Hello,

We supply kitchen tools to homeware chains and need a garlic press for home cooks. It should crush one clove at a time, unpeeled, with one hand. The skin stays inside, and the cook scrapes the pulp off with a knife. We expect to sell 200,000 a year.

It has to take a large clove, about 5 cm³. A 200 N squeeze at the middle of the grips should put at least 550 N on a clove in the middle of the chamber. No piece over 2.5 mm across should come out with the pulp. Plan for 5,000 squeezes in its life. An occasional 300 N squeeze must not leave it visibly bent or stiff to open.

The grips must suit a hand 85 mm across the palm and stay at least 12 mm apart when shut, so that fingers aren't pinched. Shut, the press may be 210 mm long, 65 mm high and 40 mm wide at most, to fit a drawer. We would like it to weigh no more than 170 g. Many customers will hang it on a kitchen rail, where the hooks are 5 mm round wire.

Cleaning is what people complain about most. Water and a brush must reach every surface that garlic touches, without tools. It will also go through the dishwasher, so nothing may rust, flake or hold water. It must be suitable for food contact under Regulation (EC) 1935/2004.

The maker is a sheet-metal works. It has no foundry or moulding machines, and its presses cut sheet up to 2.5 mm thick.

Please send us a design with a check against these points.

Regards,
Product buying, kitchen tools

# The design

**What the squeeze has to deliver**

The brief asks for 550 N from 200 N, a ratio of at least 2.75. I put the presser's middle 33.95 mm from the pivot and mid-grip 110.6 mm from it. The clove then gets 200 × 110.6 / 33.95 = 652 N, or 1.0 MPa under a 32.5 × 20.2 mm presser. The pivot carries the difference, 452 N. The occasional 300 N squeeze raises all of these by half.

**Pivot at the nose**

The alternative is a pliers layout, with the chamber at the nose and the pivot behind it. Within 210 mm, a 40 mm chamber leaves a load arm of about 25 mm and a hand arm of about 100 mm. That ratio of 4 is no better than a nose pivot gives at the same length. The pliers pivot carries the sum of the forces, 200 + 800 = 1,000 N, and the two halves must cross there. I keep the pivot at the nose.

**A chamber that opens to the tap**

A perforated floor fixed in the frame would be simple, but it leaves a well 20 mm deep with skin packed into its corners. I make the floor part of a basket that lifts out. The basket has a floor, two sides and a front wall. The frame's rear wall closes the fourth side, so a brush can reach in from the basket's open end once it is out.

Its lips rest on the frame. The floor stands 0.5 mm below the frame's underside, where a knife can reach it. A tab at the front lies in the flare between the frame's ears; with the basket turned round, the tab lands on the neck. The floor has 41 holes of 1.8 mm, with 1.5 mm of metal between neighbours. Across the middle row, 652 × 19 / 8 over (30 − 5 × 1.8) × 1.2² / 6 gives about 307 MPa in 1.2 mm sheet. Annealed 304 yields at about 210 MPa, so I order quarter-hard 304, which yields at 515 MPa.

**The frame twists before it bends**

The frame is two mirrored strips, 20 mm high. Each forms an ear, half the front wall, a side, half the rear wall and a tail. The tails lap to 4 mm, which the presses could not cut in one thickness.

The critical place is the rear wall, where the grip's bending moment becomes twist in each strip. Each takes 200 × 58.6 / 2 = 5,860 N·mm, and 3 × 5,860 / (20 × 2²) gives 220 MPa in shear, equivalent to 381 MPa in tension. Quarter-hard strip holds that, but not the half more of a 300 N squeeze. Strip 1.5 mm thick for frame and lever would save about 26 g and meet the mass target, but the same sum gives 677 MPa. I keep 2 mm, which leaves the mass open with the buyer.

**A lever on edge, a presser on an arc**

The lever is a flat 2 mm plate on edge. Its leg goes down into the chamber, and behind the leg an arch passes 14 mm above the frame. A heel landing on the neck would be a simpler stop, but it would nip a finger just ahead of the grips.

The stop is inside the chamber instead. Four half-pierced pads on the presser land on the basket's floor and keep the rest of the presser 0.5 mm above it. They stand 1.1 mm from the bends at the floor's sides. A squeeze on the empty press therefore bends the floor by 326 × 1.1 = 359 N·mm, where a clove bends it by 652 × 19 / 8 = 1,549 N·mm.

The presser swings, so its rear edge needs room. A square edge at 50.2 mm from the pivot would sweep to within 0.03 mm of the rear wall. Turning the edge up into a skirt rounds it and leaves 0.45 mm.

At the sides the clearance is 0.6 mm. The lever's 0.35 mm end play between the ears alone would let the skirt wander about 0.9 mm. A spur on the lever therefore runs into the V of the neck and guides the last part of the stroke. Above that, the rounded tops of the basket's sides lead the presser in.

**Grips that don't cut the hand**

Carrying the 2 mm plate on as a handle would put 200 / (85 × 2) = 1.2 MPa on the palm. An 18 mm tube brings that down to 0.13 MPa. The tubes are 94.5 mm long, for the 85 mm hand, with a 0.5 mm wall.

Each tube takes a 35 mm tang. The tang passes a slotted cap and slants outward, until its last 15 mm lie against the wall that the hand presses. At the lever's tang root, 200 × 48.45 / (2 × 13² / 6) gives 172 MPa. At 300 N this is 258 MPa, so the lever needs the quarter-hard strip too, but the cap's weld anneals it just there. Welded caps at both ends keep water out.

**An eye at the nose**

Hung by the end of one grip, the press would swing open. The far ear therefore runs on past the nose into an eye with a 6.5 mm hole for the rail's hook. The whole press has its middle of mass about 73 mm behind the hook and 7 mm above it, so it hangs with the plumb line 6° off the frame. The lever's own middle of mass lies about 63 mm behind the pivot and 22 mm above it, which is 19° off, so its weight swings it shut.

The eye lies beside the lever's plate and ends 18.6 mm from the pivot. The presser, which is wide enough to hit it, swings past at 19.1 mm.

**A pivot that setting cannot clamp**

The rivet has a 5 mm shoulder that passes the near ear and the lever and seats on the far ear. Only its 4 mm tail is spun over, so the 2.35 mm gap for the lever stays. The tail's shear is 226 / 12.6 = 18 MPa.

**Tooling for 200,000 a year**

Everything is 304 stainless, uncoated, so there is nothing to flake. The thickest sheet is 2 mm, within the presses' 2.5 mm.

- **Frame strips:** left and right progressive dies. The bends have inside radii of 2.5 to 4 mm, so that they can be coined.
- **Lever:** a compound die, as it has no bends.
- **Presser:** a progressive die.
- **Basket:** a progressive die, then a multi-slide for the front wall, tab and rear ramp. Two laser seams join the front wall to the sides.
- **Caps:** one drawn cup serves all four. The front caps' slots are punched afterwards, so they must stay in its flat.
- **Tubes and rivet:** sawn from stock welded tube and cold headed. No finished parts are bought.

**Weld first, rivet last**

1. Weld the frame strips together on a pin, and the presser to the lever.
2. Thread the front caps over the tangs and weld them from behind, while that side is still open.
3. Press on the tubes; weld the rims, and the tangs through the wall.
4. Press in the rear caps and weld them.
5. Blend, polish and passivate both halves.
6. Drop in the basket, lay the lever between the ears and set the rivet.

**Check against the brief**

- **Force on the clove:** met, 652 N at the presser's middle when shut. With the lever 30° open the hand's arm shrinks to about 102 mm, and 200 × 102 / 33.95 = 601 N still exceeds 550 N.
- **Clove of 5 cm³:** met. With the lever 14° open and the presser inside, the chamber holds about 6 cm³.
- **Pieces under 2.5 mm:** missed in the neck's V, otherwise to be tested, as is whether the skin stays inside. The holes are 1.8 mm; the reliefs at the floor's corners pass an estimated 2.1 mm. Early in the stroke, bits of up to an estimated 3.2 mm can also escape upward past the presser, in the neck's V, so the presser's skirt must be shaped to fill it. That shape, which has to clear the rear wall along the whole arc, has to be worked out.
- **300 N squeeze:** to be tested. The rear wall's surface reaches 1.5 × 381 = 571 MPa, above yield; I expect a set below 0.1 mm. Notches at the front caps' welds will also yield locally. Welding leaves about 210 MPa of yield at the lever's tang root, which sees 258 MPa, and beside the presser's foot, which sees 489 × 7.4 / (32.5 × 1.5² / 6) = 297 MPa in an empty squeeze. Both joints must be strengthened before the test.
- **5,000 squeezes:** missed at the floor's corner reliefs, otherwise to be tested. One hard clove can overload the metal there; how to strengthen it has to be worked out before the test.
- **Hand and finger room:** met in use, with 94.5 mm tubes 16 mm apart at the closest and the lever 14 mm above the frame just ahead of them. Missed with the basket out: the pads then have no floor to land on, and the grips can meet. A second stop, on the frame, has to be worked out.
- **Size shut:** met, at 180 mm long, 58.7 mm high and 35 mm wide over the basket's lips, against 210, 65 and 40 mm.
- **Mass:** missed, at about 190 g. The frame strips take 68 g, the tubes 41 g, the lever 37 g, the basket 24 g and the rest 20 g. The frame can't go thinner: will the buyer take 190 g?
- **Rail:** met. A 5 mm hook passes the 6.5 mm eye, and the press hangs shut.
- **Cleaning:** missed at the pivot, where juice between lever and ears can only be rinsed out. The lever must come off its rivet by hand when wide open, and only then; the slot for this has to be worked out. A brush reaches the basket, presser and chamber.
- **Dishwasher, sealed grips and food contact:** to be tested.

Three weak spots remain. The basket has no catch, so it can fall out when the lever is open, and beyond 257° the lever's back pushes it out; a catch that opens by hand has to be worked out. Some pulp can pass the gap between the basket's sides and the rear wall, which widens from 1.5 mm to 3 mm at the bottom; the sides' rear edges must be reshaped to close it. An 18 mm thick clove is met with the lever about 30° open, when the grips measure some 112 mm across at the middle, so a small hand will need help to start. Shutting the grips 12 mm apart instead of 16 mm would gain only 4 mm. For one-handed use they must also be slimmer, and the chamber must sit further from the pivot to shorten their travel, with at least 550 N left on the clove; small hands must try whether that is enough.

The model below has none of the remedies that are still to be worked out, and all of them must be in it before release.

design.py (build123d, millimetres) builds the pieces and their assembly, and ends with product, the parts list, where each made piece names the folder of its shop programs. Its other words: bodies: what moves as one, the first standing still; joins: how the copies of a body hold; joints: a tree, each at 0 in the pose drawn; after: joints that move first; holds_by: the pair that keeps a setting, or hand, or load; lifts_off: kept on by its weight, or free to be pulled out; stops: copies that meet at the end of a range; order: each copy with the way it comes from, and how far; show: about six seconds of the product at work; stands: false if it is held, hung or bolted down; set: formed after fitting; comes_out: pulls right out; yearly: how many are made in a year; spec: the ratings, loads, sizes and flows of such a product; turn: leaves its place by turning.

FILE: design.py
"""Garlic press in stainless sheet and tube. The pivot lies at x = 0 and the grips point to +x."""
from math import cos, radians, sin, sqrt, tan

from build123d import *


# Frame: two mirrored strips
FRAME_T = 2
FRAME_H = 20
NOSE_R = FRAME_H / 2
PIVOT_Z = FRAME_H / 2
BOX_FRONT = 13  # outside of the chamber
BOX_REAR = 53
BOX_W = 30
BOX_MID = (BOX_FRONT + BOX_REAR) / 2
CORNER_R = 2.5  # inside radii of the bends
EAR_R = 2 * FRAME_T  # the widest that can be coined
NECK_R = 3.5
HOOK_HOLE = 6.5  # for the rail's 5 mm hook, in an eye on the far ear
EYE_X = 13.3  # from the pivot; the hole stays clear of the lever's nose
EYE_R = HOOK_HOLE / 2 + FRAME_T  # the presser swings past the eye with 0.6 to spare

# Grips
TUBE_D = 18
TUBE_L = 94.5
TUBE_WALL = 0.5
BORE = TUBE_D - 2 * TUBE_WALL
SPLAY = 2  # each grip leans outward by this angle
LOWER_GRIP = (64.5, PIVOT_Z, -SPLAY)  # x and z of the front cap's face, and the grip's slope
UPPER_GRIP = (62.5, 44, SPLAY)
CAP_T = 0.8
CAP_H = 5
CAP_OUT = 1.2  # the cap's round edge stands out of the tube, so that the rim is welded to the straight skirt
CAP_R = CAP_OUT - CAP_T  # inside, restruck
CAP_FIT = 0.04  # tight in the tube's sized mouth
CAP_D = BORE + CAP_FIT
GRIP_L = TUBE_L + 2 * CAP_OUT
TANG_W = 13  # its slot stays in the flat of the cap
TANG_NECK = 2  # parallel through the cap; then the tang slants outward, no wider than the slot
TANG_L = 35
TOE_L = 15  # the tang's end lies against the wall that the hand presses
TOE_W = 5
SLOT_PLAY = 0.15  # of tangs and tenon in their slots
ROOT_R = 0.2  # where a tang or tenon leaves its shoulder; it fits in the slot's play
EDGE_R = 1  # other corners of the blanks

# Lever
LEVER_T = 2
BACK_SLOPE = 39
BACK_RISE = 8.5  # of the back over the upper grip's axis
KNEE_R = 8
THROAT_Z = 15
THROAT_R = 4
LEG_FRONT = 21.5
LEG_REAR = 41.5
ARCH_Z = FRAME_H + 14  # room for a finger over the frame
ARCH_R = 7
FOOT_X = 19  # the foot backs the presser from here to its slot
FOOT_H = 2.5
TENON_X = 43  # from here the foot fills the presser's slot, flush with its face
SPUR_ROOT = 48.3  # the tenon runs on as a spur, over the basket's ramp
SPUR_X = 52.7  # it stops the V of the frame's neck, which guides it

# Basket: a U with a front wall; the frame's rear wall closes its other end
BASKET_T = 1.2
BASKET_R = BASKET_T  # inside
BASKET_PLAY = 1.1  # a side; the bends under the lips fill it and centre the basket
BASKET_L = 33  # of the sides and lips, which stay off the chamber's round corners
BASKET_W = BOX_W - 2 * FRAME_T - 2 * BASKET_PLAY
FLOOR_Z = -0.5  # the underside stands proud of the frame, for the knife
FLOOR_L = 30  # between the bends
FLOOR_W = BASKET_W - 2 * (BASKET_R + BASKET_T)
LEAD_IN = 7  # height of the chamfers at the sides' lower corners
WALL_ANGLE = 103  # the front wall leans in along the presser's arc
WALL_L = 8
SEAM = 0.1  # between front wall and sides; a laser weld closes it
END_W = BASKET_W - 2 * (BASKET_T + SEAM)  # of front wall and ramp
KEY_W = 3  # a tab on the front wall lies between the ears, so the basket can't go in backwards
KEY_L = 4.7
RAMP_ANGLE = 50  # the floor's rear edge turns up to the frame's wall and leads the basket in
RAMP_L = 1.4
TONGUE_W = 6.4  # the ramp's tongue shuts the neck's V from below
TONGUE_TIP = 1.6
TONGUE_L = 3
RELIEF_D = 1.5  # at the floor's corners
LIP_SPAN = 35
LIP_R = 3.5
HOLE_D = 1.8
HOLE_PITCH = 5.7
ROW_PITCH = 1.7
HOLE_ROWS = (5, 4, 5, 4, 5, 4, 5, 4, 5)  # holes in each staggered row

# Presser
PRESSER_T = 1.5
PRESSER_FRONT = 17.7  # its arc clears the basket's front wall by 0.5
SKIRT_X = 50.2  # the upturned rear edge; its arc clears the frame's rear wall by 0.45
SKIRT_Z = 8.5
SKIRT_R = PRESSER_T  # inside
PRESSER_PLAY = 0.6  # to each of the basket's sides
SHUT_GAP = 0.5  # over the floor, on which four pads of this height land
PAD_D = 2
PAD_X = 1.5 * HOLE_PITCH  # from the chamber's middle, between the floor's holes
PAD_Y = 8.4  # close to the floor's sides
PRESSER_W = BASKET_W - 2 * BASKET_T - 2 * PRESSER_PLAY
PRESSER_R = 1  # corners
PRESSER_X = (PRESSER_FRONT + SKIRT_X) / 2
PRESSER_Z = FLOOR_Z + BASKET_T + SHUT_GAP

# Shoulder rivet
HEAD_D = 9
HEAD_H = 1.6
HEAD_RIM = 1.1
HEAD_R = 0.4
PIVOT_HOLE = 5.2
TAIL_HOLE = 4.2
PIVOT_PLAY = 0.2
END_PLAY = 0.35  # of the lever between the ears
EAR_Y = (LEVER_T + END_PLAY) / 2
SHOULDER_D = PIVOT_HOLE - PIVOT_PLAY
SHOULDER_L = FRAME_T + 2 * EAR_Y
TAIL_D = TAIL_HOLE - PIVOT_PLAY
SET_D = 6.5  # the head that is spun over the far ear
SET_H = 1.4
SET_RIM = 0.6

NEAR, FAR = -1, 1
EAR_HOLE = {NEAR: PIVOT_HOLE, FAR: TAIL_HOLE}


def rounded(corners):
    """A face through corners (x, y, radius)."""
    with BuildSketch(mode=Mode.PRIVATE) as sketch:
        Polygon(*[corner[:2] for corner in corners], align=None)
        for x, y, radius in corners:
            if radius:
                fillet(sketch.vertices().sort_by_distance((x, y, 0))[0], radius)
    return sketch.sketch


def symmetric(half):
    """Corners with their mirror images about x = 0."""
    return half + [(-x, y, radius) for x, y, radius in reversed(half)]


def on_grip(grip, along, across):
    """x and z of a point that is measured from the front face of a grip."""
    x, z, slope = grip
    a = radians(slope)
    return x + along * cos(a) - across * sin(a), z + along * sin(a) + across * cos(a)


def shoulder(grip, z):
    """x and z of the point at height z in the plane of a grip's front face."""
    return grip[0] - (z - grip[1]) * tan(radians(grip[2])), z


def grip_place(grip):
    return Pos(grip[0], 0, grip[1]) * Rot(0, -grip[2], 0)


def toe_height(thickness):
    """How far from a grip's axis the edge of a tang meets the bore."""
    return sqrt(BORE**2 - thickness**2) / 2


def tang(grip, thickness):
    """Corners of a tang, from its lower root to its upper one. Its toe lies on the side away from the other grip."""
    w, toe, outward = TANG_W / 2, toe_height(thickness), grip[2] // SPLAY
    corners = [(0, -w, ROOT_R), (TANG_NECK, -w, EDGE_R), (TANG_L, toe - TOE_W, EDGE_R), (TANG_L, toe, EDGE_R), (TANG_L - TOE_L, toe, EDGE_R), (TANG_NECK, w, EDGE_R), (0, w, ROOT_R)]
    return [(*on_grip(grip, along, outward * across), r) for along, across, r in corners[::outward]]


def tail_corners():
    """A frame strip's end from the side, from its lower edge to its upper one."""
    return [(*shoulder(LOWER_GRIP, 0), EDGE_R), *tang(LOWER_GRIP, 2 * FRAME_T), (*shoulder(LOWER_GRIP, FRAME_H), EDGE_R)]


def lever_corners():
    """The lever from the side, anticlockwise from the nose."""
    nose_x = -NOSE_R / tan(radians(BACK_SLOPE / 2))
    top_x, top_z = on_grip(UPPER_GRIP, 0, BACK_RISE)
    back, top = tan(radians(BACK_SLOPE)), tan(radians(SPLAY))
    knee_x = (top_z - top * top_x + back * nose_x) / (back - top)
    sole = PRESSER_Z + PRESSER_T
    instep, spur_z = sole + FOOT_H, PRESSER_Z + (SPUR_X - SPUR_ROOT) * tan(radians(RAMP_ANGLE))
    return [
        (nose_x, 0, NOSE_R), (NOSE_R, 0, NOSE_R - EDGE_R), (NOSE_R, THROAT_Z, THROAT_R), (LEG_FRONT, THROAT_Z, EDGE_R),
        (LEG_FRONT, instep + FOOT_H, EDGE_R), (FOOT_X, instep, EDGE_R), (FOOT_X, sole, EDGE_R),
        (TENON_X, sole, ROOT_R), (TENON_X, PRESSER_Z, ROOT_R), (SPUR_ROOT, PRESSER_Z, EDGE_R),
        (SPUR_X, spur_z, EDGE_R), (SPUR_X, SKIRT_Z, EDGE_R), (LEG_REAR, SKIRT_Z, EDGE_R),
        (LEG_REAR, ARCH_Z, ARCH_R), (*shoulder(UPPER_GRIP, ARCH_Z), EDGE_R),
        *tang(UPPER_GRIP, LEVER_T), (top_x, top_z, EDGE_R / 2), (knee_x, back * (knee_x - nose_x), KNEE_R),
    ]


def ramp_corners():
    """Half the ramp's end, across and along it, from its side to the tongue's tip."""
    return [(END_W / 2, RAMP_L, 0), (TONGUE_W / 2, RAMP_L, EDGE_R), (TONGUE_TIP / 2, RAMP_L + TONGUE_L, EDGE_R)]


def floor_holes():
    """Middles of the holes that the garlic is pressed through."""
    return [((k - (count - 1) / 2) * HOLE_PITCH, (row - (len(HOLE_ROWS) - 1) / 2) * ROW_PITCH) for row, count in enumerate(HOLE_ROWS) for k in range(count)]


def eye_corners():
    """The eye's outline, anticlockwise from its tip. Its edges run into the nose's arc."""
    s = (NOSE_R - EYE_R) / EYE_X
    c = sqrt(1 - s**2)
    return [(-NOSE_R / s, PIVOT_Z, EYE_R), (-NOSE_R * s, PIVOT_Z - NOSE_R * c, 0), (-NOSE_R * s, PIVOT_Z + NOSE_R * c, 0)]


def frame_strip(side):
    """Ear, half the chamber's walls and tail, in one bent strip."""
    t, wall, front, end = FRAME_T, BOX_W / 2, -2 * NOSE_R, LOWER_GRIP[0] + TANG_L + 1
    inside = [(front, EAR_Y, 0), (BOX_FRONT + t, EAR_Y, EAR_R + t), (BOX_FRONT + t, wall - t, CORNER_R), (BOX_REAR - t, wall - t, CORNER_R), (BOX_REAR - t, 0, NECK_R + t), (end, 0, 0)]
    outside = [(end, t, 0), (BOX_REAR, t, NECK_R), (BOX_REAR, wall, CORNER_R + t), (BOX_FRONT, wall, CORNER_R + t), (BOX_FRONT, EAR_Y + t, EAR_R), (front, EAR_Y + t, 0)]
    with BuildPart() as strip:
        with BuildSketch():
            add(rounded([(x, side * y, r) for x, y, r in inside + outside]))
        extrude(amount=FRAME_H, dir=(0, 0, 1))
        with BuildSketch(Plane.XZ):
            add(rounded([(0, 0, 0), *tail_corners(), (0, FRAME_H, 0)]))
            with Locations((0, PIVOT_Z)):
                Circle(NOSE_R)
                Circle(EAR_HOLE[side] / 2, mode=Mode.SUBTRACT)
            if side == FAR:
                add(rounded(eye_corners()))
                with Locations((-EYE_X, PIVOT_Z)):
                    Circle(HOOK_HOLE / 2, mode=Mode.SUBTRACT)
        extrude(amount=BOX_W, both=True, mode=Mode.INTERSECT)
    return strip.part


def make_near_strip():
    return frame_strip(NEAR)


def make_far_strip():
    return frame_strip(FAR)


def make_lever():
    with BuildPart() as lever:
        with BuildSketch(Plane.XZ):
            add(rounded(lever_corners()))
            with Locations((0, PIVOT_Z)):
                Circle(PIVOT_HOLE / 2, mode=Mode.SUBTRACT)
        extrude(amount=LEVER_T / 2, both=True)
    return lever.part


def make_presser():
    """The face lies on z = 0, and x runs from the pivot."""
    t, high = PRESSER_T, SKIRT_Z - PRESSER_Z
    section = [(PRESSER_FRONT, 0, 0), (SKIRT_X, 0, SKIRT_R + t), (SKIRT_X, high, 0), (SKIRT_X - t, high, 0), (SKIRT_X - t, t, SKIRT_R), (PRESSER_FRONT, t, 0)]
    with BuildPart() as presser:
        with BuildSketch(Plane.XZ):
            add(rounded(section))
        extrude(amount=PRESSER_W / 2, both=True)
        fillet(presser.edges().filter_by(Axis.Z).group_by(Axis.X)[0] + presser.edges().filter_by(Axis.X).group_by(Axis.Z)[-1], PRESSER_R)
        with Locations((TENON_X - SLOT_PLAY / 2, 0, 0)):
            Box(SKIRT_X, LEVER_T + SLOT_PLAY, high, align=(Align.MIN, Align.CENTER, Align.MIN), mode=Mode.SUBTRACT)
        for z, mode in ((0, Mode.ADD), (t, Mode.SUBTRACT)):  # half-pierced pads, and their hollows behind
            with Locations([(BOX_MID + x, y, z) for x in (-PAD_X, PAD_X) for y in (-PAD_Y, PAD_Y)]):
                Cylinder(PAD_D / 2, SHUT_GAP, align=(Align.CENTER, Align.CENTER, Align.MAX), mode=mode)
    return presser.part


def after_bend(angle):
    """Where the basket's sheet goes on after a bend that starts at the x axis."""
    return Pos(0, 0, BASKET_R + BASKET_T) * Rot(angle, 0, 0) * Pos(0, 0, -BASKET_R - BASKET_T)


def flange(angle, width, half):
    """A bend of the basket's sheet, and the flat beyond it with these corners on each side."""
    with BuildPart() as bent:
        with BuildSketch(Plane.XZ):
            Rectangle(width, BASKET_T, align=(Align.CENTER, Align.MIN))
        revolve(axis=Axis((0, 0, BASKET_R + BASKET_T), (1, 0, 0)), revolution_arc=angle)
        with BuildSketch(after_bend(angle)):
            add(rounded(symmetric([(half[0][0], 0, 0), *half])))
        extrude(amount=BASKET_T)
    return bent.part


def make_basket():
    """The floor's underside lies on z = 0."""
    t, r, wall, lip, depth = BASKET_T, BASKET_R, BASKET_W / 2, LIP_SPAN / 2, FRAME_H - FLOOR_Z
    sides = [(wall, 0, r + t), (wall, depth, r), (lip, depth, 0), (lip, depth + t, 0), (wall - t, depth + t, r + t), (wall - t, t, r)]
    flanks = [(FLOOR_L / 2, 0, 0), (FLOOR_L / 2, r + t, 0), (BASKET_L / 2, r + t + LEAD_IN, 0), (BASKET_L / 2, depth + t, 0)]
    front, rear = (Rot(0, 0, turn) * Pos(0, FLOOR_L / 2) for turn in (90, -90))
    wall_top = front * after_bend(WALL_ANGLE) * Pos(0, WALL_L, t) * Rot(0, 180, 0)
    with BuildPart() as basket:
        with BuildSketch(Plane.YZ):
            add(rounded(symmetric(sides)))
        extrude(amount=BASKET_L / 2, both=True)
        fillet(basket.edges().filter_by(Axis.Z).filter_by(lambda edge: abs(edge.center().Y) > lip - t), LIP_R)
        with BuildSketch(Plane.XZ):
            add(rounded(symmetric(flanks)))
        extrude(amount=lip, both=True, mode=Mode.INTERSECT)
        add(front * flange(WALL_ANGLE, FLOOR_W, [(END_W / 2, WALL_L, 0)]))
        add(wall_top * flange(WALL_ANGLE, KEY_W, [(KEY_W / 2, KEY_L, EDGE_R)]))
        add(rear * flange(RAMP_ANGLE, FLOOR_W, ramp_corners()))
        with BuildSketch():
            with GridLocations(FLOOR_L, FLOOR_W, 2, 2):
                Circle(RELIEF_D / 2)
            with Locations(floor_holes()):
                Circle(HOLE_D / 2)
        extrude(amount=r + t, mode=Mode.SUBTRACT)
    return basket.part


def make_rivet(unset_tail=None):
    """The head bears on z = 0 and the shank points to -z. With unset_tail, the tail is straight and so long."""
    head, shank, tail, far = HEAD_D / 2, SHOULDER_D / 2, TAIL_D / 2, -SHOULDER_L - FRAME_T
    with BuildPart() as rivet:
        with BuildSketch(Plane.XZ):
            with BuildLine():
                TangentArc((0, HEAD_H), (head, HEAD_RIM), tangent=(1, 0))
                Polyline((head, HEAD_RIM), (head, 0), (shank, 0), (shank, -SHOULDER_L), (tail, -SHOULDER_L), (tail, far))
                if unset_tail:
                    Polyline((tail, far), (tail, far - unset_tail), (0, far - unset_tail), (0, HEAD_H))
                else:
                    Polyline((tail, far), (SET_D / 2, far), (SET_D / 2, far - SET_RIM))
                    TangentArc((0, far - SET_H), (SET_D / 2, far - SET_RIM), tangent=(1, 0))
                    Line((0, far - SET_H), (0, HEAD_H))
            make_face()
        revolve(axis=Axis.Z)
        fillet(rivet.edges().filter_by(GeomType.CIRCLE).filter_by(lambda edge: abs(edge.center().Z - HEAD_RIM) < 0.01), HEAD_R)
    return rivet.part


def make_tube():
    with BuildPart() as tube:
        with BuildSketch(Plane.YZ):
            Circle(TUBE_D / 2)
            Circle(BORE / 2, mode=Mode.SUBTRACT)
        extrude(amount=TUBE_L)
    return tube.part


def cup():
    """The drawn cup of all caps: its face on z = 0, its skirt toward +z."""
    r, t = CAP_D / 2, CAP_T
    with BuildPart() as drawn:
        with BuildSketch(Plane.XZ):
            add(rounded([(0, 0, 0), (r, 0, CAP_OUT), (r, CAP_H, 0), (r - t, CAP_H, 0), (r - t, t, CAP_R), (0, t, 0)]))
        revolve(axis=Axis.Z)
    return drawn.part


def front_cap(tang_t):
    with BuildPart() as cap:
        add(cup())
        with BuildSketch():
            Rectangle(TANG_W + SLOT_PLAY, tang_t + SLOT_PLAY)
        extrude(amount=CAP_H, mode=Mode.SUBTRACT)
    return cap.part


def make_lever_cap():
    return front_cap(LEVER_T)


def make_frame_cap():
    return front_cap(2 * FRAME_T)


def make_rear_cap():
    return cup()


RISE = -on_grip(LOWER_GRIP, CAP_OUT + TUBE_L, -TUBE_D / 2)[1]  # of the frame over the lower grip's end

if __name__ == "__main__":
    head = Pos(0, 0, RISE)
    lower, upper = head * grip_place(LOWER_GRIP), head * grip_place(UPPER_GRIP)
    tube, rear_cap = make_tube(), make_rear_cap()
    assembly = Compound(children=[
        head * make_near_strip(),  # Near strip-1
        head * make_far_strip(),  # Far strip-1
        head * make_lever(),  # Lever-1
        head * Pos(0, 0, PRESSER_Z) * make_presser(),  # Presser-1
        head * Pos(BOX_MID, 0, FLOOR_Z) * make_basket(),  # Basket-1
        head * Location((0, -EAR_Y - FRAME_T, PIVOT_Z), (90, 0, 0)) * make_rivet(),  # Rivet-1
        lower * Rot(0, 90, 0) * make_frame_cap(),  # Frame cap-1
        upper * Rot(0, 90, 0) * make_lever_cap(),  # Lever cap-1
        *[grip * Pos(CAP_OUT, 0, 0) * tube for grip in (lower, upper)],  # Tube
        *[grip * Pos(GRIP_L, 0, 0) * Rot(0, -90, 0) * rear_cap for grip in (lower, upper)],  # Rear cap
    ])

STEEL = "stainless steel 304"
HARD = {"temper": "quarter-hard to ASTM A666, yield 515 MPa"}  # the strip ordered for the head's pieces; all else is annealed
PIVOT = {"at": [0, 0, RISE + PIVOT_Z], "axis": [0, -1, 0]}
LOADING = 135  # the lever then clears the basket
LIFT = FRAME_H + 10
OPEN = 257  # the lever's back then meets the basket from below; pushed on, it would lift it out
SQUEEZE = 200  # newtons at mid-grip
MID_GRIP = on_grip(UPPER_GRIP, GRIP_L / 2, TUBE_D / 2)
ON_CLOVE = round(SQUEEZE * MID_GRIP[0] / PRESSER_X)


def grip_steps(grip, cap, tang_t, n):
    """The front cap is threaded down the tang's slant; tube and rear end go on along the grip's axis."""
    def move(along, outward=0):
        x, z = on_grip((0, 0, grip[2]), along, outward * grip[2] / SPLAY)
        return [x, 0, z]

    slant = move(TANG_L - TOE_L - TANG_NECK, toe_height(tang_t) - TANG_W / 2)
    return [
        {"put": [cap], "path": [move(TANG_NECK - CAP_T), slant, move(TOE_L + 5)]},
        {"put": [f"Tube-{n}"], "from": move(1), "travel": TANG_L + 5},
        {"put": [f"Rear cap-{n}"], "from": move(1), "travel": CAP_H + 5},
    ]


product = {
    "name": "Garlic press",
    "yearly": 200000,
    "pieces": {
        "Near strip": {"folder": "near_strip", "material": STEEL, **HARD, "finish": "polished stainless steel"},
        "Far strip": {"folder": "far_strip", "material": STEEL, **HARD, "finish": "polished stainless steel"},
        "Lever": {"folder": "lever", "material": STEEL, **HARD, "finish": "polished stainless steel"},
        "Presser": {"folder": "presser", "material": STEEL, **HARD, "finish": "stainless steel"},
        "Basket": {"folder": "basket", "material": STEEL, **HARD, "finish": "polished stainless steel"},
        "Rivet": {"folder": "rivet", "material": STEEL, "finish": "polished stainless steel", "set": True},
        "Frame cap": {"folder": "frame_cap", "material": STEEL, "finish": "polished stainless steel"},
        "Lever cap": {"folder": "lever_cap", "material": STEEL, "finish": "polished stainless steel"},
        "Rear cap": {"folder": "rear_cap", "material": STEEL, "finish": "polished stainless steel"},
        "Tube": {"folder": "tube", "material": STEEL, "finish": "satin stainless steel"},
    },
    "bodies": {
        "frame": ["Near strip-1", "Far strip-1", "Rivet-1", "Frame cap-1", "Tube-1", "Rear cap-1"],
        "lever": ["Lever-1", "Presser-1", "Lever cap-1", "Tube-2", "Rear cap-2"],
        "basket": ["Basket-1"],
    },
    "joins": [  # all welds are laser welds
        ["Near strip-1", "Far strip-1", "weld"],  # down the neck's V and all round the tails' edges, which seals the lap
        ["Presser-1", "Lever-1", "weld"],  # both sides of the foot, and round the tenon
        ["Frame cap-1", "Near strip-1", "weld"],  # all round the slot from behind, across the tails' seam, and along the shoulders
        ["Frame cap-1", "Far strip-1", "weld"],
        ["Lever cap-1", "Lever-1", "weld"],
        ["Tube-1", "Frame cap-1", "weld"],  # pressed on, then all round the rim
        ["Tube-2", "Lever cap-1", "weld"],
        ["Tube-1", "Near strip-1", "weld"],  # through the wall along the toe, blended by the belt
        ["Tube-1", "Far strip-1", "weld"],
        ["Tube-2", "Lever-1", "weld"],
        *[[f"Rear cap-{n}", f"Tube-{n}", "weld"] for n in (1, 2)],
        ["Rivet-1", "Far strip-1", "stake"],
    ],

    "joints": [
        {"name": "open", "type": "hinge", "on": "frame", "moves": "lever", **PIVOT, "range": [0, OPEN], "holds_by": "hand"},
        {"name": "lift", "type": "slide", "on": "frame", "moves": "basket", "at": [BOX_MID, 0, RISE + FRAME_H], "axis": [0, 0, 1], "range": [0, LIFT], "comes_out": True, "lifts_off": True, "after": {"open": LOADING}},
    ],
    "stops": [
        {"joint": "open", "at": 0, "between": ["Presser-1", "Basket-1"]},
        {"joint": "lift", "at": 0, "between": ["Basket-1", "Near strip-1"]},
    ],

    "order": [
        {"put": ["Near strip-1"]},
        {"put": ["Far strip-1"], "from": [0, 1, 0], "travel": 20},
        *grip_steps(LOWER_GRIP, "Frame cap-1", 2 * FRAME_T, 1),
        {"group": "upper half", "steps": [{"put": ["Lever-1"]}, {"put": ["Presser-1"], "from": [0, 0, -1], "travel": 10}, *grip_steps(UPPER_GRIP, "Lever cap-1", LEVER_T, 2)]},
        {"put": ["Basket-1"], "from": [0, 0, 1], "travel": FRAME_H + 5},
        {"put": ["@upper half"], "turn": {**PIVOT, "angle": 90}, "from": [0, 0, 1], "travel": FRAME_H + 5},
        {"put": ["Rivet-1"], "from": [0, -1, 0], "travel": 12},
    ],
    "show": [
        {"move": {"open": LOADING}, "seconds": 1.4},
        {"move": {"lift": LIFT}, "seconds": 0.8},
        {"move": {"lift": 0}, "seconds": 0.8},
        {"move": {"open": 22}, "seconds": 1.2},
        {"move": {"open": 0}, "seconds": 1.8},
    ],
    "stands": False,  # held in the hand, or hung by the eye
    "spec": {
        "size": [180, None, None],
        "grams": 190,
        "loads": [
            {"joint": "open", "newtons": SQUEEZE},
            {"on": "Basket-1", "newtons": ON_CLOVE, "way": [0, 0, -1], "at": [BOX_MID, 0, RISE + FLOOR_Z + BASKET_T]},
            {"on": "Presser-1", "newtons": ON_CLOVE, "way": [0, 0, 1], "at": [PRESSER_X, 0, RISE + PRESSER_Z]},
        ],
    },
}
